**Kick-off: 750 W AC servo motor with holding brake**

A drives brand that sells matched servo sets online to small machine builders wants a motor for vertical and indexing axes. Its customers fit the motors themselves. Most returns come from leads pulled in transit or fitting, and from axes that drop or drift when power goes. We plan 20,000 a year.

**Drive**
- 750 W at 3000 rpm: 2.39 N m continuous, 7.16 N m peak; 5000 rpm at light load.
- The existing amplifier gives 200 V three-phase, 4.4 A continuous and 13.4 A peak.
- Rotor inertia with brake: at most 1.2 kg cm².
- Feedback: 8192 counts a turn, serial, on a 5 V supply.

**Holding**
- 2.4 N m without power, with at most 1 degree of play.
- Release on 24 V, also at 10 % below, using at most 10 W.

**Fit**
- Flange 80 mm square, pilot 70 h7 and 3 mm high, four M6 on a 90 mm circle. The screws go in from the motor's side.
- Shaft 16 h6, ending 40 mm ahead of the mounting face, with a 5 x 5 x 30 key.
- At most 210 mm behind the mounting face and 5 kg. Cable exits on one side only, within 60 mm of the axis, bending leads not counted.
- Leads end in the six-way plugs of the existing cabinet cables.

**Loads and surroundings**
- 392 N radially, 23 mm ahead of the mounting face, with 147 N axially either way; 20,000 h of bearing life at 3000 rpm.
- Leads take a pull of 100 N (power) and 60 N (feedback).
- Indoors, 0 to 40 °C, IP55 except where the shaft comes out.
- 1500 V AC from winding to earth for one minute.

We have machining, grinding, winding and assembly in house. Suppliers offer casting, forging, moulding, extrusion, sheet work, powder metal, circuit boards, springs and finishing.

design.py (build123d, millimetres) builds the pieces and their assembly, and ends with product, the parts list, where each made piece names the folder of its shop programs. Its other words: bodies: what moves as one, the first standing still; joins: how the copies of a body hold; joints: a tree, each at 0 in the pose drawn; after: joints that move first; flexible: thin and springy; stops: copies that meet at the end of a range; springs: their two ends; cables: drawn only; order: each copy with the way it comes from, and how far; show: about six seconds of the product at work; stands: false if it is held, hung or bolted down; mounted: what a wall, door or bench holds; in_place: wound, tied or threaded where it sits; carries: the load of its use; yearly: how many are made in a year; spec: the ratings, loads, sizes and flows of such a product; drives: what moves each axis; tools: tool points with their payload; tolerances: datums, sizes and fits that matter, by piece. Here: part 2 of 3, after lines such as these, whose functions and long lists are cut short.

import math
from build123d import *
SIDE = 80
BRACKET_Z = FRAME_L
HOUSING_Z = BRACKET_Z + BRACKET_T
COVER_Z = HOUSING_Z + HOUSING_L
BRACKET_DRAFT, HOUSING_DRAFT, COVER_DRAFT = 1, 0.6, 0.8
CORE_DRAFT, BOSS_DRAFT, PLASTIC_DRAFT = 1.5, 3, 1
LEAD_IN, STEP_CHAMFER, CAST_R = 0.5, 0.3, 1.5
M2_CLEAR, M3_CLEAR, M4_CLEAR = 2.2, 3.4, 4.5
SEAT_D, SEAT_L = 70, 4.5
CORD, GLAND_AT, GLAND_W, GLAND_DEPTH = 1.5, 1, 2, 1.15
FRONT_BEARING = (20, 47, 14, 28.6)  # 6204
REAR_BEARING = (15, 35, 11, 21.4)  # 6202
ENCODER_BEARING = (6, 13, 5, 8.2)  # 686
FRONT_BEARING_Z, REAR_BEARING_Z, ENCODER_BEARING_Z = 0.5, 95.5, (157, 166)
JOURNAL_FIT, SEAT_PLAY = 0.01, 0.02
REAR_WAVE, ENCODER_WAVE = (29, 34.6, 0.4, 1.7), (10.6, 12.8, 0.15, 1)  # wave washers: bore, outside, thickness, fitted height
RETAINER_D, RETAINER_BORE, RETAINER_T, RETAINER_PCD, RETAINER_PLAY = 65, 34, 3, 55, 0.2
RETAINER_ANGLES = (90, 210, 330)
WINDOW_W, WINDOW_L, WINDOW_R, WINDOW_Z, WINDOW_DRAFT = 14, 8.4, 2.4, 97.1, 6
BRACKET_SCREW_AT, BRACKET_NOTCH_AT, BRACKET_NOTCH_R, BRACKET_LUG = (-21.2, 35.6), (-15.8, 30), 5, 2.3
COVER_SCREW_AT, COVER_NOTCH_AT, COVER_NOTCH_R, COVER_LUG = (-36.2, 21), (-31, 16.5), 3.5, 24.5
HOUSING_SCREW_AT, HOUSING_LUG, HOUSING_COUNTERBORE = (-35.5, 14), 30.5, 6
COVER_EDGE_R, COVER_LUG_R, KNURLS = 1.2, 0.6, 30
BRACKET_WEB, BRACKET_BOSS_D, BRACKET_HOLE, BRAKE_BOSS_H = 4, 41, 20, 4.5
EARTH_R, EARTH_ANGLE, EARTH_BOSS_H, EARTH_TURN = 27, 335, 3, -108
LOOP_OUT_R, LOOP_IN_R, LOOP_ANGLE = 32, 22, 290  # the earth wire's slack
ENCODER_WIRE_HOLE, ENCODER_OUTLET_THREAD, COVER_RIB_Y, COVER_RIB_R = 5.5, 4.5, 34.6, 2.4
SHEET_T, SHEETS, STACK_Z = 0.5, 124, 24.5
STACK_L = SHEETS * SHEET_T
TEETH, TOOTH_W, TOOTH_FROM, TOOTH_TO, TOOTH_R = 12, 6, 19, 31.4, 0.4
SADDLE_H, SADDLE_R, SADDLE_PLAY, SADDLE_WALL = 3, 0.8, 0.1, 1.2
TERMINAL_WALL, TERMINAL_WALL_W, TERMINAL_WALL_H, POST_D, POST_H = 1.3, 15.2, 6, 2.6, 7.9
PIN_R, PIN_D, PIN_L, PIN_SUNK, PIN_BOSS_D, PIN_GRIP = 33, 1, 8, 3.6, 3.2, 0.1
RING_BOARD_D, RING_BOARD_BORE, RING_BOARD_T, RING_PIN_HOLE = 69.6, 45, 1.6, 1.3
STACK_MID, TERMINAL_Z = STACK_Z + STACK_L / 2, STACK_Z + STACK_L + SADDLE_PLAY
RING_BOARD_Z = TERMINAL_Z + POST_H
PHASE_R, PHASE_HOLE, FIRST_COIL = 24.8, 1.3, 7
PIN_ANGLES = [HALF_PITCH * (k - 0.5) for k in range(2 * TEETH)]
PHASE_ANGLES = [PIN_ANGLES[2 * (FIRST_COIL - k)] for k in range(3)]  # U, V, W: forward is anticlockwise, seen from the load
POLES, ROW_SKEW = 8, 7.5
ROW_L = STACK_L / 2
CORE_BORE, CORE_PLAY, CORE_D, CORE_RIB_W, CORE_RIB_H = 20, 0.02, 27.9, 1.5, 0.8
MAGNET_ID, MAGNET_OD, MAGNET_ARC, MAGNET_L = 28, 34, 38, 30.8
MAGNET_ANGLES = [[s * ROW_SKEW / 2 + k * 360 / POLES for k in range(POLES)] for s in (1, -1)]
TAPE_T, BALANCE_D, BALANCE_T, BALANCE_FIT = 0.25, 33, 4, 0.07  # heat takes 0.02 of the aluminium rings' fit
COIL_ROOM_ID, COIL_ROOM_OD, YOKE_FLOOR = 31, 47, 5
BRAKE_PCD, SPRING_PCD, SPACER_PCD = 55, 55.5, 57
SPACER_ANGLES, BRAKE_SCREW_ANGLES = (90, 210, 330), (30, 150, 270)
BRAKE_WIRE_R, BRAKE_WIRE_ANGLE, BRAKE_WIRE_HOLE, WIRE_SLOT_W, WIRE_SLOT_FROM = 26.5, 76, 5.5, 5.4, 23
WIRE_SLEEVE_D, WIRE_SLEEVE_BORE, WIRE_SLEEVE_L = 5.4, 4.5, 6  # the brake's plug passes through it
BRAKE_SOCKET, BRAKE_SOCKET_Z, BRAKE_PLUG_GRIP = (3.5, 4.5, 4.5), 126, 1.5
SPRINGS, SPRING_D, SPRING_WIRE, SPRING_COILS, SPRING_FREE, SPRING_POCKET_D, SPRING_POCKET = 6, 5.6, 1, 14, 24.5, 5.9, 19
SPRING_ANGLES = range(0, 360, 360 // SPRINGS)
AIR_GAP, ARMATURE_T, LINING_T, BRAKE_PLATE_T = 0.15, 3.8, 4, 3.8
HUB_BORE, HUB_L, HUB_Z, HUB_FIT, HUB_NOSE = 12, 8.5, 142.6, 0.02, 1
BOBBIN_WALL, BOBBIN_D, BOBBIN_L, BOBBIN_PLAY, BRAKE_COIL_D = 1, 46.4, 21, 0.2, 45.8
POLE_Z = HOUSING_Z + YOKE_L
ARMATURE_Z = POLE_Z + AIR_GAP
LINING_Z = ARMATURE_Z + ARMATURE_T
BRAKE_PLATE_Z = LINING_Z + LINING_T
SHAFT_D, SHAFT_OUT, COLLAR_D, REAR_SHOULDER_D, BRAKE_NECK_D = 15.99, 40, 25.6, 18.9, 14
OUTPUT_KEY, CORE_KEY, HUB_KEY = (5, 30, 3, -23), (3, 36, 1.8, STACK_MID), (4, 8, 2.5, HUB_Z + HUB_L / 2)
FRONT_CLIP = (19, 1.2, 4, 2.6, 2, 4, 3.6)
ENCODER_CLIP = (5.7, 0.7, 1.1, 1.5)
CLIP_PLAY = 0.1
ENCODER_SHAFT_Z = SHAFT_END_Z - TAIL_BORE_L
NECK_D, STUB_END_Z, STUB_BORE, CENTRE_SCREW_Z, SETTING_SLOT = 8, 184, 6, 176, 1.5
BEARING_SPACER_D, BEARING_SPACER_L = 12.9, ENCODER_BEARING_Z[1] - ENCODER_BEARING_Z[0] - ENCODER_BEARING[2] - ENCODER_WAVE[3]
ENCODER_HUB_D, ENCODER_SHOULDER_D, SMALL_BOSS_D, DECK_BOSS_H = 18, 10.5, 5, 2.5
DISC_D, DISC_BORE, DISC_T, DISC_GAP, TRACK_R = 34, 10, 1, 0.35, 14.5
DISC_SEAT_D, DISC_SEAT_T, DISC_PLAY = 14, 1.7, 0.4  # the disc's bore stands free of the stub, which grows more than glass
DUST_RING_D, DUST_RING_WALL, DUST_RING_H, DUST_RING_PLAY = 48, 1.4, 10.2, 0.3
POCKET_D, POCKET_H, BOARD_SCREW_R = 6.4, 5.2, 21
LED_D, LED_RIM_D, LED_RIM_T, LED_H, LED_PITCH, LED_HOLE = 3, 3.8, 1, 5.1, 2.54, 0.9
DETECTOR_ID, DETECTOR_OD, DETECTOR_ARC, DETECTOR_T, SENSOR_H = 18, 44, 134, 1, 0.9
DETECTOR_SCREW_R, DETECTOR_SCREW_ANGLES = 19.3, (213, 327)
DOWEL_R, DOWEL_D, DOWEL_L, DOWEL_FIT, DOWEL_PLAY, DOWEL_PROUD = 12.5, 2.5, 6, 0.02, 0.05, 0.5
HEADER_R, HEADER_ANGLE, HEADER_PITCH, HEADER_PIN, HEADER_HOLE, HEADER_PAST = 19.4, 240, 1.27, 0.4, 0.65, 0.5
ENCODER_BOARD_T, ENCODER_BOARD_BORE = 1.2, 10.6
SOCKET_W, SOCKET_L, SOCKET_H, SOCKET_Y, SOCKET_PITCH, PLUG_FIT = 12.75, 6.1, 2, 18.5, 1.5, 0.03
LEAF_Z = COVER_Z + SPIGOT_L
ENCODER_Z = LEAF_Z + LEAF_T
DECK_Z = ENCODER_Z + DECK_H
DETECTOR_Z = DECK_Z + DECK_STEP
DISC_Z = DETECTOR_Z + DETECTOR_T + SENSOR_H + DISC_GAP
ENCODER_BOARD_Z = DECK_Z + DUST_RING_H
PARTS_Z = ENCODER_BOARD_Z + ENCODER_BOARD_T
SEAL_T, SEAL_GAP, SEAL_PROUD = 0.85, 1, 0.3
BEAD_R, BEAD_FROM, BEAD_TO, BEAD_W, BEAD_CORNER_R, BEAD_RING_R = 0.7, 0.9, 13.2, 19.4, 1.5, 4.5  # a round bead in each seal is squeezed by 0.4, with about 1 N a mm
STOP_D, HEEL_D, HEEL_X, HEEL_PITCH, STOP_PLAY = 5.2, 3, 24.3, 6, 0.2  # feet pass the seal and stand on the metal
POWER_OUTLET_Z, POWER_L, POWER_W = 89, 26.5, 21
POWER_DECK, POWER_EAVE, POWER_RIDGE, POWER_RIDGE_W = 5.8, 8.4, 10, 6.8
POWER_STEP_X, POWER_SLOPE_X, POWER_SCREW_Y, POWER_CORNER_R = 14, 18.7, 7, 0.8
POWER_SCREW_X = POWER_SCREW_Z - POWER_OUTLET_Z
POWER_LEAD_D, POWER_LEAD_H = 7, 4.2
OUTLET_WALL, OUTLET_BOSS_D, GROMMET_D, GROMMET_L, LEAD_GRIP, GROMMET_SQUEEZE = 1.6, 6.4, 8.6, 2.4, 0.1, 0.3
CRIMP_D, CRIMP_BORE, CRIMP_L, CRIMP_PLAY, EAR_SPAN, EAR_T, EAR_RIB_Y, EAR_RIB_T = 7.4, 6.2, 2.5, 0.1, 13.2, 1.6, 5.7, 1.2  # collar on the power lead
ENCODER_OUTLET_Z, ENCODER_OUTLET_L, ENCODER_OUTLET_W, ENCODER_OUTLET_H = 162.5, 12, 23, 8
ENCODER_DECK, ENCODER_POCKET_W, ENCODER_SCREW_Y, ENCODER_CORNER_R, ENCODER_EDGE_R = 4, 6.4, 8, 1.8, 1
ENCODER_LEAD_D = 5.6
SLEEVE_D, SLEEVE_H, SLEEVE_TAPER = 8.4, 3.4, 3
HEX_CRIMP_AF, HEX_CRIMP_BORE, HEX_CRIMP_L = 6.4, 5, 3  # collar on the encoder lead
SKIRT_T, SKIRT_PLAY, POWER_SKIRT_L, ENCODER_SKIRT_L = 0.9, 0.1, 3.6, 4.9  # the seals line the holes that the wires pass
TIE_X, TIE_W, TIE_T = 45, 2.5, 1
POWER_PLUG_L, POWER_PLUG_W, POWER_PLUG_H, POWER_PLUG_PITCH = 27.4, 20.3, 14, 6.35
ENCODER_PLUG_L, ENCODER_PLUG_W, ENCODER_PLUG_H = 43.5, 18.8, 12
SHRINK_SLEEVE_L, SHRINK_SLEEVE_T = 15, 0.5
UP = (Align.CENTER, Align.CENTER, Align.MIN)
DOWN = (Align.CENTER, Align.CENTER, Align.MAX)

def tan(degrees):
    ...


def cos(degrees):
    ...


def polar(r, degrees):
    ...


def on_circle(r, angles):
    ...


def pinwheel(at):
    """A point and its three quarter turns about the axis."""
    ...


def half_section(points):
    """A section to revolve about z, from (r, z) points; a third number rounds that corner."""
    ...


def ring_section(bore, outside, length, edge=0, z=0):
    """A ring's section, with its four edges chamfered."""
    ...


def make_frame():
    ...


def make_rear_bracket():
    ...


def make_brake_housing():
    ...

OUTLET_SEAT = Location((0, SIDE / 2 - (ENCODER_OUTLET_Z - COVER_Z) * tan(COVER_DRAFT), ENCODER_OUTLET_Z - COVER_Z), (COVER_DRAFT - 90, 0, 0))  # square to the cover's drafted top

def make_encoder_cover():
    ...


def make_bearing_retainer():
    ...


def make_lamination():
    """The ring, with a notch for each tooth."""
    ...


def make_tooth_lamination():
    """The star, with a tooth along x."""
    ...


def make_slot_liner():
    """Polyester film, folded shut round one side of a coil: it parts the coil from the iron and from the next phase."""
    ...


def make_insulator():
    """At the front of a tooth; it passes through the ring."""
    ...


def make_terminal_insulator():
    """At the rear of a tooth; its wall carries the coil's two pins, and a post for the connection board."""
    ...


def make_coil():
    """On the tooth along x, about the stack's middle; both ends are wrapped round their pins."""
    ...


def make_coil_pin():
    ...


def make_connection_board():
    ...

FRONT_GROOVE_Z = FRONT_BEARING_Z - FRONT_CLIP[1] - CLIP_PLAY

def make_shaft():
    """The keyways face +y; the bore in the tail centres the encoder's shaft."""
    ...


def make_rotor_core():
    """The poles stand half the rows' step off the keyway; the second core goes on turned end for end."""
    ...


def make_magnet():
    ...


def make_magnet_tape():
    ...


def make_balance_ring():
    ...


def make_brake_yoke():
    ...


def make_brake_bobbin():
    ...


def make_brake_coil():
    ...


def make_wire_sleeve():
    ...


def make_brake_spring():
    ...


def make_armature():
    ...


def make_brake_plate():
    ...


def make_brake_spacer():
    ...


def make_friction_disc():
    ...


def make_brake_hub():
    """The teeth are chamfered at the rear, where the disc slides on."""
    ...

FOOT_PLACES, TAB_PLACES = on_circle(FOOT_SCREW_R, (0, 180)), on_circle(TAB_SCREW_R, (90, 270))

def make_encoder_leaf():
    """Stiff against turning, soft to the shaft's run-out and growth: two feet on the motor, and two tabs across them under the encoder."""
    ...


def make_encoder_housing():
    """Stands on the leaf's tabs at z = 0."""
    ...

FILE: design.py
def encoder_shaft_profile():
    """(r, z) from the end that goes into the motor's shaft: journal, neck, the disc's seat, and the stub that passes disc and board."""
    r, stub, c = (ENCODER_BEARING[0] - SEAT_PLAY) / 2, (DISC_BORE - DISC_PLAY) / 2, STEP_CHAMFER
    shoulder, seat, end = (z - ENCODER_SHAFT_Z for z in (ENCODER_BEARING_Z[1] + ENCODER_BEARING[2], DISC_Z, STUB_END_Z))
    return [(r - c, 0), (r, c), (r, shoulder), (NECK_D / 2, shoulder), (NECK_D / 2, seat - DISC_SEAT_T), (DISC_SEAT_D / 2, seat - DISC_SEAT_T), (DISC_SEAT_D / 2, seat),
            (stub, seat), (stub, end - c), (stub - c, end)]


ENCODER_GROOVE_AT = ENCODER_BEARING_Z[0] - ENCODER_CLIP[1] - ENCODER_SHAFT_Z


def make_encoder_shaft():
    """Hollow: a key in the slot turns it to the rotor's poles, at any angle, and the centre screw then clamps it."""
    profile = encoder_shaft_profile()
    end = profile[-1][1]
    with BuildPart() as shaft:
        revolve(half_section([(0, 0), *profile, (0, end)]))
        revolve(ring_section(ENCODER_CLIP[0], DISC_SEAT_D, ENCODER_CLIP[1] + CLIP_PLAY, z=ENCODER_GROOVE_AT), mode=Mode.SUBTRACT)
        with Locations((0, 0, end)):
            CounterBoreHole(M3_CLEAR / 2, STUB_BORE / 2, STUB_END_Z - CENTRE_SCREW_Z, end)
            Box(DISC_BORE, SETTING_SLOT, SETTING_SLOT, align=DOWN, mode=Mode.SUBTRACT)
    return shaft.part


def make_bearing_spacer():
    """With the wave washer it presses the outer rings of the encoder's bearings apart."""
    with BuildPart() as spacer:
        revolve(ring_section(ENCODER_WAVE[0], BEARING_SPACER_D, BEARING_SPACER_L))
        chamfer(spacer.edges().filter_by(GeomType.CIRCLE).group_by(SortBy.RADIUS)[-1], 0.2)
    return spacer.part


def make_code_disc():
    with BuildPart() as disc:
        revolve(ring_section(DISC_BORE, DISC_D, DISC_T))
    return disc.part


def make_dust_ring():
    """Closes the room between housing and board, and holds the emitter over the disc's track."""
    r, lean = DUST_RING_D / 2, DUST_RING_H * tan(0.8)
    top = Plane.XY.offset(DUST_RING_H)
    with BuildPart() as ring:
        revolve(half_section([(r - DUST_RING_WALL + lean, 0), (r, 0), (r + lean, DUST_RING_H), (r - DUST_RING_WALL, DUST_RING_H)]))
        with BuildSketch(top):
            with PolarLocations(BOARD_SCREW_R, 2):
                Circle(SMALL_BOSS_D / 2)
        extrude(amount=-DUST_RING_H, taper=PLASTIC_DRAFT)
        with BuildSketch(top):
            with Locations((0, -TRACK_R)):
                Circle(POCKET_D / 2)
                Rectangle(DUST_RING_WALL + 0.6, r - TRACK_R - 0.5, align=(Align.CENTER, Align.MAX))
        extrude(amount=-POCKET_H, taper=PLASTIC_DRAFT)
        with Locations((0, -TRACK_R, DUST_RING_H)):
            CounterBoreHole(LED_D / 2 + 0.1, LED_RIM_D / 2 + 0.1, LED_RIM_T + 0.1, POCKET_H)
        with PolarLocations(BOARD_SCREW_R, 2):
            Cone(M2_CLEAR / 2 + lean, M2_CLEAR / 2, DUST_RING_H, align=UP, mode=Mode.SUBTRACT)
    return ring.part


HEADER_PLACE = Location((*polar(HEADER_R, HEADER_ANGLE), 0), HEADER_ANGLE + 90)


def make_detector_board():
    with BuildPart() as board:
        with BuildSketch() as outline:
            Circle(DETECTOR_OD / 2)
            Circle(DETECTOR_ID / 2, mode=Mode.SUBTRACT)
            Polygon((0, 0), *on_circle(DETECTOR_OD, (270 - DETECTOR_ARC / 2, 270, 270 + DETECTOR_ARC / 2)), align=None, mode=Mode.INTERSECT)
            with Locations(*on_circle(DETECTOR_SCREW_R, DETECTOR_SCREW_ANGLES)):
                Circle(M2_CLEAR / 2, mode=Mode.SUBTRACT)
            with Locations(*on_circle(DOWEL_R, DETECTOR_SCREW_ANGLES)):
                Circle((DOWEL_D + DOWEL_PLAY) / 2, mode=Mode.SUBTRACT)
            with Locations(HEADER_PLACE), GridLocations(HEADER_PITCH, HEADER_PITCH, 4, 2):
                Circle(HEADER_HOLE / 2, mode=Mode.SUBTRACT)
        extrude(amount=DETECTOR_T)
    return board.part


def make_encoder_board():
    with BuildPart() as board:
        with BuildSketch():
            Circle(DUST_RING_D / 2)
            Circle(ENCODER_BOARD_BORE / 2, mode=Mode.SUBTRACT)
            with PolarLocations(BOARD_SCREW_R, 2):
                Circle(M2_CLEAR / 2, mode=Mode.SUBTRACT)
            with Locations(HEADER_PLACE), GridLocations(HEADER_PITCH, HEADER_PITCH, 4, 2):
                Circle(HEADER_HOLE / 2, mode=Mode.SUBTRACT)
            with Locations((0, -TRACK_R)), GridLocations(LED_PITCH, 0, 2, 1):
                Circle(LED_HOLE / 2, mode=Mode.SUBTRACT)
        extrude(amount=ENCODER_BOARD_T)
    return board.part


# ======== Cable outlets

def roof_section(inset, x):
    """The power outlet's gable, seen along the motor."""
    half, ridge, lean = POWER_W / 2 - inset, POWER_RIDGE_W / 2 - inset / 4, POWER_EAVE * tan(PLASTIC_DRAFT)
    with BuildSketch(Plane.YZ.offset(x)) as gable:
        Polygon((-half - lean - 1, 0), (half + lean + 1, 0), (half + lean + 1, POWER_EAVE - inset - 0.2), (ridge, POWER_RIDGE - inset), (-ridge, POWER_RIDGE - inset),
                (-half - lean - 1, POWER_EAVE - inset - 0.2), align=None)
    return gable.sketch


def power_plan(inset, start=0, end=POWER_L, width=POWER_W):
    with BuildSketch() as plan:
        with Locations(((start + end) / 2, 0)):
            RectangleRounded(end - start - 2 * inset, width - 2 * inset, POWER_CORNER_R)
    return plan.sketch


def grommet_section(d, x):
    """The arch in the power outlet's front wall that the seal's grommet fills."""
    with BuildSketch(Plane.YZ.offset(x)) as arch:
        with Locations((0, POWER_LEAD_H)):
            Circle(d / 2)
            Trapezoid(d + 2 * POWER_LEAD_H * tan(BOSS_DRAFT), POWER_LEAD_H, 90 - BOSS_DRAFT, align=(Align.CENTER, Align.MAX))
    return arch.sketch


def power_outlet_skin():
    with BuildPart() as skin:
        extrude(power_plan(0), POWER_RIDGE, taper=PLASTIC_DRAFT)
        extrude(roof_section(0, 0), POWER_L, mode=Mode.INTERSECT)
        with BuildSketch(Plane.XY.offset(POWER_DECK)):  # decks for the screws, each side of the ridge
            with Locations(*[(POWER_STEP_X + POWER_L / 2, s * (POWER_RIDGE_W + POWER_W) / 2) for s in (-1, 1)]):
                RectangleRounded(POWER_L, POWER_W, POWER_CORNER_R)
        extrude(amount=POWER_RIDGE, taper=-PLASTIC_DRAFT, mode=Mode.SUBTRACT)
        with BuildSketch(Plane.XZ):  # the ridge slopes down to the rear
            Polygon((POWER_SLOPE_X, POWER_RIDGE), (POWER_L, POWER_DECK), (POWER_L, POWER_RIDGE), align=None)
        extrude(amount=POWER_W, both=True, mode=Mode.SUBTRACT)
    return skin.part


POWER_SCREW_PLACES = [(POWER_SCREW_X, s * POWER_SCREW_Y) for s in (-1, 1)]
HEEL_PLACES = [(HEEL_X, k * HEEL_PITCH) for k in (-1, 0, 1)]


def power_feet(play=0):
    """A foot round each screw, and three heels behind them that keep the front pressed down."""
    with BuildSketch() as feet:
        with Locations(*POWER_SCREW_PLACES):
            Circle((STOP_D + play) / 2)
        with Locations(*HEEL_PLACES):
            Circle((HEEL_D + play) / 2)
    return feet.sketch


def make_power_outlet():
    """A cross wall closes the wires' room on the frame, ahead of the screws and of the seams; the front wall takes the pull of the lead's collar."""
    rear, ear_room = POWER_STEP_X - OUTLET_WALL, CRIMP_L + 2 * CRIMP_PLAY
    with BuildPart() as room:
        extrude(power_plan(OUTLET_WALL, GROMMET_L - OUTLET_WALL, POWER_STEP_X), POWER_RIDGE, taper=PLASTIC_DRAFT)
        extrude(power_plan(OUTLET_WALL, rear, POWER_SLOPE_X + OUTLET_WALL, POWER_RIDGE_W), POWER_RIDGE, taper=PLASTIC_DRAFT)
        extrude(roof_section(OUTLET_WALL, 0), POWER_L, mode=Mode.INTERSECT)
        extrude(power_plan(OUTLET_WALL, rear), POWER_DECK - OUTLET_WALL, taper=PLASTIC_DRAFT)
        with BuildSketch(Plane.XY.offset(POWER_DECK - OUTLET_WALL)):  # bosses over the feet
            with Locations(*POWER_SCREW_PLACES):
                Circle(OUTLET_BOSS_D / 2)
            with Locations(*HEEL_PLACES):
                Circle(HEEL_D / 2 + 0.2)
        extrude(amount=OUTLET_WALL - POWER_DECK, taper=PLASTIC_DRAFT, mode=Mode.SUBTRACT)
        for length, x, z in ((ear_room + EAR_RIB_T, GROMMET_L, POWER_LEAD_H + EAR_T / 2 + CRIMP_PLAY), (EAR_RIB_T, GROMMET_L + ear_room, POWER_LEAD_H - EAR_T)):
            with BuildSketch(Plane.XY.offset(z)):  # ribs over and behind the collar's ears
                with Locations((x, 0)), GridLocations(0, 2 * EAR_RIB_Y, 1, 2):
                    Rectangle(length, EAR_RIB_T, align=(Align.MIN, Align.CENTER))
            extrude(amount=POWER_RIDGE, taper=-PLASTIC_DRAFT / 2, mode=Mode.SUBTRACT)
    with BuildPart() as outlet:
        add(power_outlet_skin())
        add(room.part, mode=Mode.SUBTRACT)
        extrude(grommet_section(GROMMET_D - GROMMET_SQUEEZE, 0), GROMMET_L + 2 * CRIMP_PLAY, mode=Mode.SUBTRACT)
        extrude(power_feet(), -SEAL_GAP)
        with Locations(*POWER_SCREW_PLACES):
            Hole(M3_CLEAR / 2)
    return outlet.part


def window_section(inset, z):
    """The frame's window, as it lies under the power outlet."""
    with BuildSketch(Plane.XY.offset(z)) as window:
        with Locations((WINDOW_Z - POWER_OUTLET_Z, 0)):
            RectangleRounded(WINDOW_L - 2 * inset, WINDOW_W - 2 * inset, WINDOW_R - inset)
    return window.sketch


def make_power_seal():
    """Flat seal with the lead's grommet on it and a bead round the window; its top face is z = 0."""
    with BuildSketch(Plane.XY.offset(-SEAL_GAP / 2)) as bead_path:
        with Locations((BEAD_FROM, 0)):
            RectangleRounded(BEAD_TO - BEAD_FROM, BEAD_W, BEAD_CORNER_R, align=(Align.MIN, Align.CENTER))
    path = bead_path.sketch.face().outer_wire()
    with BuildPart() as seal:
        extrude(power_plan(-SEAL_PROUD), -SEAL_T)
        with BuildSketch(Plane(path @ 0, x_dir=(0, 0, 1), z_dir=path % 0)):
            Circle(BEAD_R)
        sweep(path=path)
        extrude(grommet_section(GROMMET_D, 0.2), GROMMET_L + CRIMP_PLAY - 0.2)
        with Locations(Location((0, 0, POWER_LEAD_H), (0, 90, 0))):
            Cylinder((POWER_LEAD_D - LEAD_GRIP) / 2, GROMMET_L + CRIMP_PLAY, align=UP, mode=Mode.SUBTRACT)
        extrude(window_section(SKIRT_PLAY, -SEAL_T), -POWER_SKIRT_L, taper=WINDOW_DRAFT)
        extrude(window_section(SKIRT_T, 0), -SEAL_T - POWER_SKIRT_L, taper=WINDOW_DRAFT, mode=Mode.SUBTRACT)
        extrude(power_feet(STOP_PLAY), -SEAL_T, mode=Mode.SUBTRACT)
    return seal.part


def sleeve_section(d, bore):
    return half_section([(bore / 2, 0), (d / 2, 0), (d / 2 - SLEEVE_H * tan(SLEEVE_TAPER), SLEEVE_H), (bore / 2, SLEEVE_H)])


def make_encoder_outlet():
    with BuildPart() as outlet:
        with BuildSketch():
            RectangleRounded(ENCODER_OUTLET_L, ENCODER_OUTLET_W, ENCODER_CORNER_R)
        extrude(amount=ENCODER_OUTLET_H, taper=PLASTIC_DRAFT)
        fillet(outlet.faces().sort_by(Axis.Z)[-1].edges(), ENCODER_EDGE_R)
        with BuildSketch(Plane.XY.offset(ENCODER_DECK)):  # screw pockets, open to the sides
            with PolarLocations(ENCODER_SCREW_Y + ENCODER_POCKET_W / 2, 2, 90):
                SlotCenterToCenter(ENCODER_POCKET_W, ENCODER_POCKET_W)
        extrude(amount=ENCODER_OUTLET_H, taper=-PLASTIC_DRAFT, mode=Mode.SUBTRACT)
        with PolarLocations(ENCODER_SCREW_Y, 2, 90):
            Cylinder(STOP_D / 2, SEAL_GAP, align=DOWN)  # feet
            Hole(M3_CLEAR / 2)
        Hole(ENCODER_LEAD_D / 2 + 0.1)
        revolve(sleeve_section(SLEEVE_D - GROMMET_SQUEEZE, 0), mode=Mode.SUBTRACT)  # squeezes the seal's sleeve on the lead
        with BuildSketch():  # pocket for the lead's collar
            RegularPolygon(HEX_CRIMP_AF / 2 + CRIMP_PLAY, 6, major_radius=False)
        extrude(amount=SLEEVE_H + HEX_CRIMP_L, mode=Mode.SUBTRACT)
    return outlet.part


def make_encoder_seal():
    """Flat seal with a sleeve round the lead and a bead round the wires' hole; its top face is z = 0."""
    skirt_bore = ENCODER_WIRE_HOLE - SKIRT_PLAY - 2 * SKIRT_T
    with BuildPart() as seal:
        with BuildSketch():
            RectangleRounded(ENCODER_OUTLET_L + 2 * SEAL_PROUD, ENCODER_OUTLET_W + 2 * SEAL_PROUD, ENCODER_CORNER_R + SEAL_PROUD)
            Circle(skirt_bore / 2, mode=Mode.SUBTRACT)
            with PolarLocations(ENCODER_SCREW_Y, 2, 90):
                Circle((STOP_D + STOP_PLAY) / 2, mode=Mode.SUBTRACT)
        extrude(amount=-SEAL_T)
        with Locations((0, 0, -SEAL_GAP / 2)):
            Torus(BEAD_RING_R, BEAD_R)
        revolve(ring_section(skirt_bore, ENCODER_WIRE_HOLE - SKIRT_PLAY, ENCODER_SKIRT_L, z=-SEAL_T - ENCODER_SKIRT_L))
        revolve(sleeve_section(SLEEVE_D, ENCODER_LEAD_D - LEAD_GRIP))
    return seal.part


# ======== Bought parts

def balls(bearing):
    """A bearing's ball circle radius and ball radius."""
    bore, outside = bearing[:2]
    return (bore + outside) / 4, 0.145 * (outside - bore)


def make_inner_ring(bearing):
    (bore, _, width, land), (pitch, ball) = bearing, balls(bearing)
    with BuildPart() as ring:
        revolve(ring_section(bore, land, width))
        with Locations((0, 0, width / 2)):
            Torus(pitch, ball - 0.1, mode=Mode.SUBTRACT)
            with PolarLocations(pitch, 8):
                Sphere(ball)
    return ring.part


def make_outer_ring(bearing):
    """With both seals."""
    (bore, outside, width, land), (pitch, ball) = bearing, balls(bearing)
    lip, seal, shoulder, c = land / 2 + 0.02, 0.08 * width, pitch + 0.6 * ball, 0.3
    side = [(shoulder, 2 * seal), (lip, 2 * seal), (lip, seal / 2), (shoulder, seal / 2), (shoulder, 0), (outside / 2 - c, 0), (outside / 2, c)]
    with BuildPart() as ring:
        revolve(half_section(side + [(r, width - z) for r, z in side[::-1]]))
        with Locations((0, 0, width / 2)):
            Torus(pitch, ball + 0.04, mode=Mode.SUBTRACT)
    return ring.part


def make_circlip(clip):
    groove, thickness, lug, back, hole, wide, gap = clip
    inner, across = groove / 2, (gap + wide) / 2
    with BuildPart() as ring:
        with BuildSketch():
            with Locations((0, 0.2 * back)):
                Circle(inner + 0.8 * back)
            with Locations((-across, -0.6 * inner), (across, -0.6 * inner)):
                Rectangle(wide, inner + lug, align=(Align.CENTER, Align.MAX))
            Circle(inner + lug, mode=Mode.INTERSECT)
            Circle(inner, mode=Mode.SUBTRACT)
            Rectangle(gap, inner + 2 * lug, align=(Align.CENTER, Align.MAX), mode=Mode.SUBTRACT)
            down = math.sqrt((inner + lug - hole) ** 2 - across**2)
            with Locations((-across, -down), (across, -down)):
                Circle(hole / 2, mode=Mode.SUBTRACT)
        extrude(amount=thickness)
    return ring.part


def make_snap_ring(clip):
    groove, thickness, width, gap = clip
    with BuildPart() as ring:
        with BuildSketch():
            Circle(groove / 2 + width)
            Circle(groove / 2, mode=Mode.SUBTRACT)
            Rectangle(gap, groove, align=(Align.CENTER, Align.MAX), mode=Mode.SUBTRACT)
        extrude(amount=thickness)
    return ring.part


def make_wave_washer(size):
    bore, outside, thickness, height = size

    def edge(d):
        wave = (height - thickness) / 2
        return Edge.make_spline([(*polar(d / 2, a), wave + wave * cos(3 * a)) for a in range(0, 360, 10)], periodic=True)

    with BuildPart() as washer:
        extrude(Face.make_surface_from_curves(edge(bore), edge(outside)), amount=thickness, dir=(0, 0, 1))
    return washer.part


def make_o_ring():
    with BuildPart() as ring:
        Torus(SEAT_D / 2 - GLAND_DEPTH + CORD / 2, CORD / 2)
    return ring.part


def make_key(size):
    """Lies on y = 0, along z."""
    width, length = size[:2]
    with BuildPart() as key:
        with BuildSketch(Plane.XZ):
            SlotOverall(length, width, rotation=90)
        extrude(amount=-width)
        chamfer(key.faces().sort_by(Axis.Y)[-1].edges(), 0.2)
    return key.part


def make_dowel():
    """ISO 2338."""
    with BuildPart() as dowel:
        Cylinder(DOWEL_D / 2, DOWEL_L, align=UP)
        chamfer(dowel.edges().filter_by(GeomType.CIRCLE), DOWEL_D / 10)
    return dowel.part


CAP_HEADS = {3: (5.5, 2.5), 4: (7, 3)}  # ISO 4762: head, key
PAN_HEADS = {2: (4, 1.6), 3: (5.4, 2.1)}  # head, height: M2 to ISO 7045, M3 with captive washers to JIS B 1188
SPRING_WASHER_M3, PLAIN_WASHER_M3, SPRING_WASHER_M4 = (5.6, 0.8), (6, 0.6), (7.6, 0.9)


def shank_section(d, length, washers):
    """A screw's shank and its captive washers, of which the first lies on z = 0; also the height at which the head begins."""
    under, z, points = length - sum(t for _, t in washers), 0, []
    for outside, t in washers:
        points += [(outside / 2, z), (outside / 2, z + t - 0.15), (outside / 2 - 0.4, z + t)]
        z += t
    return half_section([(0, -under), (0.38 * d, -under), (d / 2, 0.12 * d - under), (d / 2, 0), *points, (0, z)]), z


def make_cap_screw(d, length, washers=(), knurled=False):
    (head, key), (shank, z) = CAP_HEADS[d], shank_section(d, length, washers)
    with BuildPart() as screw:
        revolve(shank)
        revolve(half_section([(0, z), (head / 2, z), (head / 2, z + 0.9 * d), (head / 2 - 0.1 * d, z + d), (0, z + d)]))
        with BuildSketch(Plane.XY.offset(z + d)):
            RegularPolygon(key / 2, 6, major_radius=False)
        extrude(amount=-0.55 * d, mode=Mode.SUBTRACT)
        if knurled:
            with BuildSketch(Plane.XY.offset(z + 0.1 * d)):
                with PolarLocations(head / 2, KNURLS):
                    Rectangle(0.08 * d, 0.08 * d, rotation=45)
            extrude(amount=d, mode=Mode.SUBTRACT)
    return screw.part


def make_pan_screw(d, length, washers=()):
    (head, height), (shank, z) = PAN_HEADS[d], shank_section(d, length, washers)
    with BuildPart() as screw:
        revolve(shank)
        revolve(half_section([(0, z), (head / 2, z), (head / 2, z + height, 0.65 * height), (0, z + height)]))
        for across in (Plane.XZ, Plane.YZ):  # cross recess
            with BuildSketch(across):
                Polygon((-0.5 * d, z + height), (-0.15 * d, z + 0.35 * height), (0.15 * d, z + 0.35 * height), (0.5 * d, z + height), align=None)
            extrude(amount=0.11 * d, both=True, mode=Mode.SUBTRACT)
    return screw.part


def make_countersunk_screw(length):
    """ISO 10642 M3."""
    with BuildPart() as screw:
        revolve(half_section([(0, -length), (1.2, -length), (1.5, 0.3 - length), (1.5, -1.86), (3.36, 0), (0, 0)]))
        with BuildSketch():
            RegularPolygon(1, 6, major_radius=False)
        extrude(amount=-1.3, mode=Mode.SUBTRACT)
    return screw.part


def make_button_screw(length):
    """ISO 7380 M4."""
    with BuildPart() as screw:
        revolve(shank_section(4, length, ())[0])
        revolve(half_section([(0, 0), (3.8, 0), (3.8, 0.33), (3, 1.6, 3), (1.55, 2.2), (0, 2.2)]))
        with BuildSketch(Plane.XY.offset(2.2)):
            RegularPolygon(1.25, 6, major_radius=False)
        extrude(amount=-1.3, mode=Mode.SUBTRACT)
    return screw.part


TERMINAL_T, TERMINAL_NECK, TERMINAL_L, TERMINAL_BARREL = 0.75, 4.2, 9, 3.3


def make_earth_terminal():
    with BuildPart() as terminal:
        with BuildSketch():
            Circle(5.7 / 2)
            Rectangle(TERMINAL_NECK + 0.6, 0.85 * TERMINAL_BARREL, align=(Align.MIN, Align.CENTER))
            Circle(3.2 / 2, mode=Mode.SUBTRACT)
        extrude(amount=TERMINAL_T)
        with BuildSketch(Plane.YZ.offset(TERMINAL_NECK)):
            with Locations((0, TERMINAL_BARREL / 2)):
                Circle(TERMINAL_BARREL / 2)
                Circle(TERMINAL_BARREL / 2 - TERMINAL_T, mode=Mode.SUBTRACT)
        extrude(amount=TERMINAL_L - TERMINAL_NECK)
    return terminal.part


def make_emitter():
    with BuildPart() as led:
        revolve(half_section([(0, 0), (LED_RIM_D / 2, 0), (LED_RIM_D / 2, LED_RIM_T), (LED_D / 2, LED_RIM_T), (LED_D / 2, LED_H, LED_D / 2 - 0.1), (0, LED_H)]))
        with GridLocations(LED_PITCH, 0, 2, 1):
            Box(0.5, 0.5, ENCODER_BOARD_T + 1, align=DOWN)
    return led.part


def make_board_header():
    """Stands on the detector board at z = 0, and reaches through the encoder board."""
    with BuildPart() as header:
        Box(4 * HEADER_PITCH, 3, 1, align=UP)
        with BuildSketch(Plane.XY.offset(-DETECTOR_T - HEADER_PAST)):
            with GridLocations(HEADER_PITCH, HEADER_PITCH, 4, 2):
                Rectangle(HEADER_PIN, HEADER_PIN)
        extrude(amount=PARTS_Z - DETECTOR_Z + 2 * HEADER_PAST)
    return header.part


def board_plug_section(fit=0):
    """The plug's nose with its key ribs, at the socket's mouth."""
    with BuildSketch(Plane.XZ.offset(-SOCKET_L / 2)) as nose:
        with Locations((0, SOCKET_H / 2)):
            Rectangle(SOCKET_W - 3 + fit, SOCKET_H - 0.7 + fit)
            with Locations((0, -0.3)):
                Rectangle(SOCKET_W - 2 + fit, 0.4 + fit)
    return nose.sketch


def make_board_socket():
    with BuildPart() as socket:
        Box(SOCKET_W, SOCKET_L, SOCKET_H, align=UP)
        extrude(board_plug_section(), SOCKET_L - 1.5, mode=Mode.SUBTRACT)
    return socket.part


BOARD_PLUG_GRIP = 1.7


def make_board_plug():
    with BuildPart() as plug:
        extrude(board_plug_section(PLUG_FIT), SOCKET_L - 1.5)
        with Locations((0, (SOCKET_L + BOARD_PLUG_GRIP) / 2, SOCKET_H / 2)):
            Box(SOCKET_W, BOARD_PLUG_GRIP, SOCKET_H - 0.2)
    return plug.part

def brake_plug_section(fit=0):
    """The plug's body with its key rib, at the socket's mouth."""
    thickness, width, height = BRAKE_SOCKET
    with BuildSketch(Plane.XY.offset(height)) as body:
        Rectangle(thickness - 1.3 + fit, width - 1.3 + fit)
        Rectangle(thickness / 2 - 0.35 + fit / 2, 0.8 + fit, align=(Align.MIN, Align.CENTER))
    return body.sketch


def make_brake_socket():
    """Stands on the coil at z = 0, and carries its two ends."""
    with BuildPart() as socket:
        Box(*BRAKE_SOCKET, align=UP)
        extrude(brake_plug_section(), 1.5 - BRAKE_SOCKET[2], mode=Mode.SUBTRACT)
    return socket.part


def make_brake_plug():
    with BuildPart() as plug:
        extrude(brake_plug_section(PLUG_FIT), 1.5 - BRAKE_SOCKET[2])
        extrude(brake_plug_section(PLUG_FIT), BRAKE_PLUG_GRIP)
    return plug.part


def make_power_collar():
    """Along x, as crimped into the jacket."""
    with BuildPart() as collar:
        with BuildSketch(Plane.YZ):
            Circle(CRIMP_D / 2)
            RectangleRounded(EAR_SPAN, EAR_T, 0.6)
            Circle(CRIMP_BORE / 2, mode=Mode.SUBTRACT)
        extrude(amount=CRIMP_L)
    return collar.part


def make_encoder_collar():
    """As crimped into the jacket."""
    with BuildPart() as collar:
        with BuildSketch():
            RegularPolygon(HEX_CRIMP_AF / 2, 6, major_radius=False)
            Circle(HEX_CRIMP_BORE / 2, mode=Mode.SUBTRACT)
        extrude(amount=HEX_CRIMP_L)
    return collar.part


def make_shrink_sleeve():
    with BuildPart() as sleeve:
        revolve(ring_section(POWER_LEAD_D - LEAD_GRIP, POWER_LEAD_D + 2 * SHRINK_SLEEVE_T, SHRINK_SLEEVE_L))
    return sleeve.part


def make_cable_tie():
    """Round a lead along y; the head lies toward -z."""
    r = POWER_LEAD_D / 2
    with BuildPart() as tie:
        with BuildSketch(Plane.XZ):
            Circle(r + TIE_T)
            Circle(r - LEAD_GRIP, mode=Mode.SUBTRACT)
        extrude(amount=TIE_W / 2, both=True)
        with Locations((-1.5, 0, -r - 0.2)):
            Box(5, 4.7, 3.6, align=DOWN)
    return tie.part


def make_power_plug():
    """Six ways in two rows; the wires enter at x = 0, and it lies on z = 0."""
    shell = POWER_PLUG_L * 0.6
    with BuildPart() as plug:
        Box(shell, POWER_PLUG_W, POWER_PLUG_H, align=(Align.MIN, Align.CENTER, Align.MIN))
        fillet(plug.edges().filter_by(Axis.X), 1)
        with BuildSketch(Plane.YZ.offset(shell)):
            with Locations((0, POWER_PLUG_H / 2)), GridLocations(POWER_PLUG_PITCH, POWER_PLUG_PITCH, 3, 2):
                Circle(2.6)
                Circle(1.7, mode=Mode.SUBTRACT)
            with Locations((POWER_PLUG_PITCH, POWER_PLUG_H / 2)):
                Rectangle(1.2, 1.6)  # key
        extrude(amount=POWER_PLUG_L - shell)
        with BuildSketch(Plane.XY.offset(POWER_PLUG_H / 2)):  # latches
            with Locations((0, POWER_PLUG_W / 2)):
                Polygon((9, 0), (11, 0), (11, 2), (21, 2), (21, 0.8), (25, 2), (25, 3.2), (10, 3.2), (2, 4.6), (2, 3.4), (9, 2.1), align=None)
            mirror(about=Plane.XZ)
        extrude(amount=3, both=True)
    return plug.part


def make_encoder_plug():
    """The lead enters at x = 0, and it lies on z = 0."""
    hood = ENCODER_PLUG_L - 9
    with BuildPart() as plug:
        with BuildSketch():
            Polygon((0, 0), (hood, 0), (hood, ENCODER_PLUG_W / 2), (16, ENCODER_PLUG_W / 2), (11, 6), (0, 5.5), align=None)
            mirror(about=Plane.XZ)
        extrude(amount=ENCODER_PLUG_H)
        fillet(plug.edges().filter_by(Axis.Z), 1.5)
        with BuildSketch(Plane.YZ.offset(hood)):  # keyed shell
            with Locations((0, ENCODER_PLUG_H / 2)):
                Trapezoid(12, 6.4, 75)
                Rectangle(8, 3, mode=Mode.SUBTRACT)
        extrude(amount=ENCODER_PLUG_L - hood)
    return plug.part


# ======== Assembly

AXIS_H = SIDE / 2
MOTOR = Location(Plane((0, 0, AXIS_H), x_dir=(0, 1, 0), z_dir=(1, 0, 0)))
OUTLET_BASE = SIDE + SEAL_GAP
POWER_PLACE = Pos(POWER_OUTLET_Z, 0, OUTLET_BASE)
ENCODER_PLACE = Location((ENCODER_OUTLET_Z, 0, AXIS_H + OUTLET_SEAT.position.Y), (0, COVER_DRAFT, 0)) * Pos(0, 0, SEAL_GAP)
LEAD_H = OUTLET_BASE + POWER_LEAD_H
SHAFT_TURN = 90
POWER_PLUG_PLACE, LOOSE_ENDS = Location((-45, 76, 0), 50), 30
ENCODER_PLUG_PLACE = Location((22, 112, 0), 50)


def at(z, xy=(0, 0), turn=0, flip=False):
    """A place in the motor: so far behind the flange, off the axis, turned about it; flip: the piece's z points forward."""
    return MOTOR * Location((*xy, z), turn) * Rot(180 * flip, 0, 0)


def on_shaft(z, xy=(0, 0), turn=0):
    return MOTOR * Rot(0, 0, SHAFT_TURN) * Location((*xy, z), turn)


EARTH_Z = HOUSING_Z - BRACKET_WEB - EARTH_BOSS_H
EARTH_PLACE = at(EARTH_Z, polar(EARTH_R, EARTH_ANGLE), EARTH_ANGLE + EARTH_TURN, flip=True)
GLAND_MID = GLAND_AT + GLAND_W / 2
TOOTH_ANGLES = range(0, 360, 360 // TEETH)
BRAKE_SOCKET_PLACE = at(BRAKE_SOCKET_Z, turn=BRAKE_WIRE_ANGLE) * Location((BRAKE_COIL_D / 2, 0, 0), (0, 90, 0))


def in_seat(key, d):
    return on_shaft(key[3], (0, d / 2 - key[2]))


if __name__ == "__main__":
    lamination, tooth_lamination, liner, coil, pin = make_lamination(), make_tooth_lamination(), make_slot_liner(), make_coil(), make_coil_pin()
    insulator, terminal_insulator = make_insulator(), make_terminal_insulator()
    core, magnet, balance_ring = make_rotor_core(), make_magnet(), make_balance_ring()
    spring, spacer, o_ring, dowel = make_brake_spring(), make_brake_spacer(), make_o_ring(), make_dowel()
    small_inner, small_outer = make_inner_ring(ENCODER_BEARING), make_outer_ring(ENCODER_BEARING)
    both_washers = (PLAIN_WASHER_M3, SPRING_WASHER_M3)
    retainer_screw, bracket_screw = make_countersunk_screw(10), make_cap_screw(4, 12, [SPRING_WASHER_M4], knurled=True)
    brake_screw, plate_screw, housing_screw = make_button_screw(35), make_countersunk_screw(20), make_cap_screw(3, 35)
    foot_screw, tab_screw = make_pan_screw(3, 8, both_washers), make_pan_screw(2, 6)
    detector_screw, board_screw, cover_screw = make_pan_screw(2, 4), make_pan_screw(2, 16), make_pan_screw(3, 30, [SPRING_WASHER_M3])
    power_screw, outlet_screw = make_pan_screw(3, 14, both_washers), make_pan_screw(3, 10, both_washers)
    assembly = Compound(children=[
        at(0) * make_frame(),  # Frame-1
        at(BRACKET_Z) * make_rear_bracket(),  # Rear bracket-1
        at(HOUSING_Z) * make_brake_housing(),  # Brake housing-1
        at(COVER_Z) * make_encoder_cover(),  # Encoder cover-1
        at(FRONT_BEARING_Z - RETAINER_T) * make_bearing_retainer(),  # Bearing retainer-1
        *[at(z + GLAND_MID) * o_ring for z in (HOUSING_Z, COVER_Z)],  # O-ring
        *[at(FRONT_BEARING_Z - RETAINER_T, p, flip=True) * retainer_screw for p in on_circle(RETAINER_PCD / 2, RETAINER_ANGLES)],  # Retainer screw
        *[at(BRACKET_Z + BRACKET_LUG, p) * bracket_screw for p in pinwheel(BRACKET_SCREW_AT)],  # Bracket screw
        *[at(HOUSING_Z + HOUSING_LUG, p) * housing_screw for p in pinwheel(HOUSING_SCREW_AT)],  # Housing screw
        *[at(COVER_Z + COVER_LUG, p) * cover_screw for p in pinwheel(COVER_SCREW_AT)],  # Cover screw

        *[at(STACK_Z + k * SHEET_T) * lamination for k in range(SHEETS)],  # Lamination
        *[at(STACK_Z + k * SHEET_T) * tooth_lamination for k in range(SHEETS)],  # Tooth lamination
        *[at(STACK_MID, turn=a, flip=flip) * liner for a in TOOTH_ANGLES for flip in (False, True)],  # Slot liner
        *[at(STACK_Z - SADDLE_PLAY, turn=a, flip=True) * insulator for a in TOOTH_ANGLES],  # Insulator
        *[at(TERMINAL_Z, turn=a) * terminal_insulator for a in TOOTH_ANGLES],  # Terminal insulator
        *[at(TERMINAL_Z + TERMINAL_WALL_H - PIN_SUNK, p) * pin for p in on_circle(PIN_R, PIN_ANGLES)],  # Coil pin
        *[at(STACK_MID, turn=a) * coil for a in TOOTH_ANGLES],  # Stator coil
        at(RING_BOARD_Z) * make_connection_board(),  # Connection board-1
        EARTH_PLACE * make_earth_terminal(),  # Earth terminal-1
        EARTH_PLACE * Pos(0, 0, TERMINAL_T) * make_pan_screw(3, 8, [SPRING_WASHER_M3]),  # Earth screw-1

        on_shaft(0) * make_shaft(),  # Shaft-1
        in_seat(OUTPUT_KEY, SHAFT_D) * make_key(OUTPUT_KEY),  # Output key-1
        in_seat(CORE_KEY, CORE_BORE) * make_key(CORE_KEY),  # Core key-1
        *[on_shaft(z) * balance_ring for z in (STACK_Z - BALANCE_T, STACK_Z + STACK_L)],  # Balance ring
        *[on_shaft(STACK_Z + row * STACK_L) * Rot(0, 180 * row, 0) * core for row in (0, 1)],  # Rotor core
        *[on_shaft(STACK_Z + (row + 0.5) * ROW_L - MAGNET_L / 2, turn=a) * magnet for row in (0, 1) for a in MAGNET_ANGLES[row]],  # Rotor magnet
        on_shaft(STACK_Z) * make_magnet_tape(),  # Magnet tape-1
        on_shaft(FRONT_BEARING_Z) * make_inner_ring(FRONT_BEARING),  # Front bearing inner ring-1
        at(FRONT_BEARING_Z) * make_outer_ring(FRONT_BEARING),  # Front bearing outer ring-1
        on_shaft(FRONT_GROOVE_Z + CLIP_PLAY) * make_circlip(FRONT_CLIP),  # Front circlip-1
        on_shaft(REAR_BEARING_Z) * make_inner_ring(REAR_BEARING),  # Rear bearing inner ring-1
        at(REAR_BEARING_Z) * make_outer_ring(REAR_BEARING),  # Rear bearing outer ring-1
        at(REAR_BEARING_Z + REAR_BEARING[2]) * make_wave_washer(REAR_WAVE),  # Wave washer-1

        at(HOUSING_Z) * make_brake_yoke(),  # Brake yoke-1
        at(HOUSING_Z + YOKE_FLOOR) * make_brake_bobbin(),  # Brake bobbin-1
        at(HOUSING_Z + YOKE_FLOOR + BOBBIN_WALL) * make_brake_coil(),  # Brake coil-1
        BRAKE_SOCKET_PLACE * make_brake_socket(),  # Brake socket-1
        BRAKE_SOCKET_PLACE * make_brake_plug(),  # Brake plug-1
        at(HOUSING_Z - WIRE_SLEEVE_L, polar(BRAKE_WIRE_R, BRAKE_WIRE_ANGLE)) * make_wire_sleeve(),  # Wire sleeve-1
        *[at(POLE_Z - SPRING_POCKET, p) * spring for p in on_circle(SPRING_PCD / 2, SPRING_ANGLES)],  # Brake spring
        at(ARMATURE_Z) * make_armature(),  # Armature-1
        on_shaft(LINING_Z) * make_friction_disc(),  # Friction disc-1
        *[at(POLE_Z, p) * spacer for p in on_circle(SPACER_PCD / 2, SPACER_ANGLES)],  # Brake spacer
        at(BRAKE_PLATE_Z) * make_brake_plate(),  # Brake plate-1
        *[at(BRAKE_PLATE_Z + BRAKE_PLATE_T, p) * plate_screw for p in on_circle(SPACER_PCD / 2, SPACER_ANGLES)],  # Plate screw
        *[at(POLE_Z, p) * brake_screw for p in on_circle(BRAKE_PCD / 2, BRAKE_SCREW_ANGLES)],  # Brake screw
        on_shaft(HUB_Z) * make_brake_hub(),  # Brake hub-1
        in_seat(HUB_KEY, HUB_BORE) * make_key(HUB_KEY),  # Hub key-1

        at(ENCODER_Z) * make_encoder_housing(),  # Encoder housing-1
        at(LEAF_Z) * make_encoder_leaf(),  # Encoder leaf-1
        *[at(LEAF_Z, p, flip=True) * tab_screw for p in TAB_PLACES],  # Tab screw
        *[at(ENCODER_Z, p) * foot_screw for p in FOOT_PLACES],  # Foot screw
        on_shaft(ENCODER_SHAFT_Z) * make_encoder_shaft(),  # Encoder shaft-1
        on_shaft(CENTRE_SCREW_Z) * make_cap_screw(3, 30),  # Centre screw-1
        *[on_shaft(z) * small_inner for z in ENCODER_BEARING_Z],  # Encoder bearing inner ring
        *[at(z) * small_outer for z in ENCODER_BEARING_Z],  # Encoder bearing outer ring
        at(ENCODER_BEARING_Z[0] + ENCODER_BEARING[2]) * make_wave_washer(ENCODER_WAVE),  # Encoder wave washer-1
        at(ENCODER_BEARING_Z[1] - BEARING_SPACER_L) * make_bearing_spacer(),  # Bearing spacer-1
        on_shaft(ENCODER_SHAFT_Z + ENCODER_GROOVE_AT) * make_snap_ring(ENCODER_CLIP),  # Encoder circlip-1
        on_shaft(DISC_Z) * make_code_disc(),  # Code disc-1
        at(DETECTOR_Z) * make_detector_board(),  # Detector board-1
        *[at(DETECTOR_Z + DETECTOR_T + DOWEL_PROUD - DOWEL_L, p) * dowel for p in on_circle(DOWEL_R, DETECTOR_SCREW_ANGLES)],  # Detector dowel
        *[at(DETECTOR_Z + DETECTOR_T, p) * detector_screw for p in on_circle(DETECTOR_SCREW_R, DETECTOR_SCREW_ANGLES)],  # Detector screw
        at(DETECTOR_Z + DETECTOR_T) * HEADER_PLACE * make_board_header(),  # Board header-1
        at(DECK_Z) * make_dust_ring(),  # Dust ring-1
        at(ENCODER_BOARD_Z, (0, -TRACK_R), flip=True) * make_emitter(),  # Emitter LED-1
        at(ENCODER_BOARD_Z) * make_encoder_board(),  # Encoder board-1
        *[at(PARTS_Z, p) * board_screw for p in on_circle(BOARD_SCREW_R, (0, 180))],  # Board screw
        at(PARTS_Z, (0, SOCKET_Y)) * make_board_socket(),  # Board socket-1
        at(PARTS_Z, (0, SOCKET_Y)) * make_board_plug(),  # Board plug-1

        POWER_PLACE * make_power_seal(),  # Power seal-1
        POWER_PLACE * Pos(GROMMET_L + CRIMP_PLAY, 0, POWER_LEAD_H) * make_power_collar(),  # Power collar-1
        POWER_PLACE * make_power_outlet(),  # Power outlet-1
        *[POWER_PLACE * Pos(*p, POWER_DECK) * power_screw for p in POWER_SCREW_PLACES],  # Power outlet screw
        ENCODER_PLACE * make_encoder_seal(),  # Encoder seal-1
        ENCODER_PLACE * Pos(0, 0, SLEEVE_H) * make_encoder_collar(),  # Encoder collar-1
        ENCODER_PLACE * make_encoder_outlet(),  # Encoder outlet-1
        *[ENCODER_PLACE * Pos(0, s * ENCODER_SCREW_Y, ENCODER_DECK) * outlet_screw for s in (-1, 1)],  # Encoder outlet screw
        Location(Plane((TIE_X, 0, LEAD_H), x_dir=(0, 0, 1), z_dir=(0, -1, 0))) * make_cable_tie(),  # Cable tie-1
        POWER_PLUG_PLACE * Location((-LOOSE_ENDS, 0, POWER_PLUG_H / 2), (0, -90, 0)) * make_shrink_sleeve(),  # Shrink sleeve-1
        POWER_PLUG_PLACE * make_power_plug(),  # Power plug-1
        ENCODER_PLUG_PLACE * make_encoder_plug(),  # Encoder plug-1
    ])


def copies(name, count):
    return [f"{name}-{k + 1}" for k in range(count)]


def made(name, material, finish, **more):
    return {name: {"folder": name.lower().replace(" ", "_"), "material": material, "finish": finish, **more}}


def screw(name, d, pitch, length, washers, finish, grams):
    """A screw that comes with its washers captive."""
    return {"bought": name, "material": "steel 8.8", "finish": finish, "grams": grams,
            "threads": [{"male": True, "d": d, "pitch": pitch, "from": [0, 0, 0], "to": [0, 0, sum(t for _, t in washers) - length]}]}


def bearing(name, size, inner_grams, outer_grams):
    unit = {"bought": f"deep-groove ball bearing {size}", "material": "bearing steel 100Cr6", "finish": "bright steel"}
    return {f"{name} inner ring": {**unit, "grams": inner_grams}, f"{name} outer ring": {**unit, "grams": outer_grams}}


def circlip(name):
    return {"bought": f"shaft circlip {name}", "material": "spring steel", "finish": "blackened spring steel"}


def lead(d, finish, *points):
    """A cable from (point, direction) pairs, all on the motor's body."""
    return {"d": d, "finish": finish, "through": [["stator", [round(c, 2) for c in p], [round(c, 3) for c in Vector(way).normalized()]] for p, way in points]}


def ring_point(r, angle, z, along=0, outward=0, rearward=0):
    """A cable's point in the motor, and its way there: anticlockwise round the axis, outward and rearward."""
    (y, up), (ty, tz), (ry, rz) = polar(r, angle), polar(along, angle + 90), polar(outward, angle)
    return (z, y, AXIS_H + up), (rearward, ty + ry, tz + rz)


def in_place(place, point, way):
    return tuple((place * Pos(*point)).position), tuple((place * Pos(*way)).position - place.position)


FORWARD, REARWARD, DOWNWARD, UPWARD = (-1, 0, 0), (1, 0, 0), (0, 0, -1), (0, 0, 1)
JACKET_END, DROP_X, WINDOW_FOOT = POWER_OUTLET_Z + GROMMET_L + CRIMP_L + 3 * CRIMP_PLAY, WINDOW_Z + 1.9, AXIS_H + 34
POWER_WIRE_D, BRAKE_WIRE_D, SIGNAL_WIRE_D = 1.6, 1.2, 0.8
WIRE_COLOURS = ("red", "white", "blue", "black", "black", "#8fb520")  # U, V, W, brake, brake, earth
WIRE_SIZES = (POWER_WIRE_D,) * 3 + (BRAKE_WIRE_D,) * 2 + (POWER_WIRE_D,)
IN_JACKET = [(-2.2, 0), (-1.1, 1.9), (-1.1, -1.9), (1.1, 1.9), (1.1, -1.9), (2.2, 0)]  # across, up
IN_WINDOW = (-4.2, -2.5, -0.8, 0.8, 2.1, 3.9)
IN_PLUG = [(-1, 0.5), (0, 0.5), (1, 0.5), (0, -0.5), (1, -0.5), (-1, -0.5)]  # column and row of ways 1, 2, 3, 5, 6, 4
BOARD_BACK = RING_BOARD_Z + RING_BOARD_T
WIRE_Z = BOARD_BACK + 5.1


def phase_way(k):
    """From the window round behind the connection board, and down into the phase's pad; U runs outermost and farthest."""
    lane, angle = PHASE_R + 2.2 * (2 - k), PHASE_ANGLES[k]
    return [ring_point(lane, 120 + 4 * k, WIRE_Z - 0.5 * k, along=1), ring_point(PHASE_R, angle - 13, WIRE_Z, along=1), ring_point(PHASE_R, angle, BOARD_BACK, rearward=-1)][k == 2:]


def brake_way(y):
    """Through the sleeve in the bracket, along the slot in the yoke, and from outside into the plug."""
    slot, plug_top = at(0, turn=BRAKE_WIRE_ANGLE), BRAKE_COIL_D / 2 + BRAKE_SOCKET[2] + BRAKE_PLUG_GRIP
    return [*[in_place(slot, (r, y, z), UPWARD) for r, z in ((BRAKE_WIRE_R, HOUSING_Z - WIRE_SLEEVE_L), (BRAKE_WIRE_R, HOUSING_Z), (plug_top + 3.7, BRAKE_SOCKET_Z - 3.7))],
            in_place(slot, (plug_top, y, BRAKE_SOCKET_Z), FORWARD)]


def earth_way():
    """Round past its terminal and back: the loop lets the bracket come off the shaft with the wire screwed on."""
    z, middle = WIRE_Z - 0.5, (LOOP_OUT_R + LOOP_IN_R) / 2
    tip = in_place(at(z, turn=LOOP_ANGLE), (middle, middle - LOOP_OUT_R, 0), FORWARD)
    return [ring_point(29, 55, WIRE_Z - 1, along=-1), *[ring_point(LOOP_OUT_R, a, z, along=-1) for a in (15, EARTH_ANGLE, LOOP_ANGLE)],
            tip, ring_point(LOOP_IN_R, LOOP_ANGLE, z, along=1), in_place(EARTH_PLACE, (TERMINAL_L - 1, 0, TERMINAL_BARREL / 2), FORWARD)]


WIRE_WAYS = [phase_way(0), phase_way(1), phase_way(2), brake_way(0.65), brake_way(-0.65), earth_way()]
POWER_JACKET_TIP = [in_place(POWER_PLUG_PLACE, (-LOOSE_ENDS - back, 0, POWER_PLUG_H / 2), REARWARD) for back in (SHRINK_SLEEVE_L, 0)]
SIGNAL_COLOURS = ("red", "black", "#7fb8e6", "white")  # 5 V, 0 V, data +, data -


def signal_way(k):
    """From the encoder lead's end through the cover's wall, over the encoder and into the board's plug."""
    y, (dx, dy) = SOCKET_PITCH * (2.5, 1.5, -1.5, -2.5)[k], ((-0.7, 0.7), (0.7, 0.7), (0.7, -0.7), (-0.7, -0.7))[k]
    return [*[in_place(ENCODER_PLACE, (dx, dy, z), DOWNWARD) for z in (0, -7)], ((ENCODER_OUTLET_Z + 6, y / 2, AXIS_H + 29.5), REARWARD),
            ((PARTS_Z - 3, y, AXIS_H + 29), REARWARD), ((PARTS_Z + SOCKET_H / 2, y, AXIS_H + SOCKET_Y + SOCKET_L / 2 + BOARD_PLUG_GRIP), DOWNWARD)]


# Supply rails, all from the servo amplifier's cabinet:
#   200 V three-phase, 4.4 A rated and 13.4 A peak: power plug 1 to 3, red, white and blue wires of 0.75 mm2, connection board, stator coils in star.
#   Earth: power plug 4, green-yellow wire, ring terminal on the bracket's bare metal.
#   24 V, 0.32 A, from the cabinet's brake relay: power plug 5 and 6, two black wires, brake plug, socket on the brake coil.
#   5 V, 0.1 A: encoder plug 1 and 2, red and black wires, encoder board; from there the emitter and, by the header, the detector board.
#   Position: the board's line driver, blue and white pair, encoder plug 5 and 6, the amplifier's feedback input.
#   The cabinet holds the fuses. Its stop circuit cuts the 200 V and the 24 V; the springs then close the brake.
CABLES = [
    lead(POWER_LEAD_D, "black rubber", ((JACKET_END, 0, LEAD_H), FORWARD), ((TIE_X + 0.5, 0, LEAD_H), FORWARD), ((-10, -3, 84), (-1, -0.12, -0.05)), ((-55, -12, 75), (-1, -0.2, -0.45)),
         ((-79, -14, 53), (-0.45, 0.2, -1)), ((-89, 2, 26), (-0.1, 0.9, -0.9)), *POWER_JACKET_TIP),
    *[lead(d, f"{colour} plastic", ((JACKET_END, y, LEAD_H + up), REARWARD), ((DROP_X, window, LEAD_H + up - 5.2), DOWNWARD), ((DROP_X, window, WINDOW_FOOT), DOWNWARD), *way)
      for d, colour, (y, up), window, way in zip(WIRE_SIZES, WIRE_COLOURS, IN_JACKET, IN_WINDOW, WIRE_WAYS)],
    *[lead(d, f"{colour} plastic", in_place(POWER_PLUG_PLACE, (-LOOSE_ENDS, column * POWER_WIRE_D, POWER_PLUG_H / 2 + row * POWER_WIRE_D), REARWARD),
           in_place(POWER_PLUG_PLACE, (0, column * POWER_PLUG_PITCH, POWER_PLUG_H / 2 + row * POWER_PLUG_PITCH), REARWARD))
      for d, colour, (column, row) in zip(WIRE_SIZES, WIRE_COLOURS, IN_PLUG)],
    lead(ENCODER_LEAD_D, "black rubber", *[in_place(ENCODER_PLACE, (0, 0, z), UPWARD) for z in (0, ENCODER_OUTLET_H - 1)], ((147, 0, 99.4), FORWARD),
         ((113, 1, 97), (-1, 0.06, -0.1)), ((90, 4, 94.2), (-1, 0.16, -0.16)), ((69, 8, 89.6), (-1, 0.22, -0.2)), ((38, 18, 85), (-1, 0.5, -0.06)), ((8, 46, 80), (-0.5, 1, -0.45)),
         ((-2, 68, 45), (-0.05, 0.3, -1)), in_place(ENCODER_PLUG_PLACE, (0, 0, ENCODER_PLUG_H / 2), REARWARD)),
    *[lead(SIGNAL_WIRE_D, f"{colour} plastic", *signal_way(k)) for k, colour in enumerate(SIGNAL_COLOURS)],
]

LAMINATIONS, TOOTH_LAMINATIONS = copies("Lamination", SHEETS), copies("Tooth lamination", SHEETS)
COILS, PINS, LINERS = copies("Stator coil", TEETH), copies("Coil pin", 2 * TEETH), copies("Slot liner", 2 * TEETH)
INSULATORS, TERMINAL_INSULATORS = copies("Insulator", TEETH), copies("Terminal insulator", TEETH)
MAGNETS, BRAKE_SPRINGS = copies("Rotor magnet", 2 * POLES), copies("Brake spring", SPRINGS)
SMALL_INNER, SMALL_OUTER = copies("Encoder bearing inner ring", 2), copies("Encoder bearing outer ring", 2)
ON_AXIS, ON_KEY = [0, 0, AXIS_H], [OUTPUT_KEY[3], 0, AXIS_H]
OFF_COVER = in_place(ENCODER_PLACE, (0, 0, 0), UPWARD)[1]
BLACK = "#161415 gloss paint"
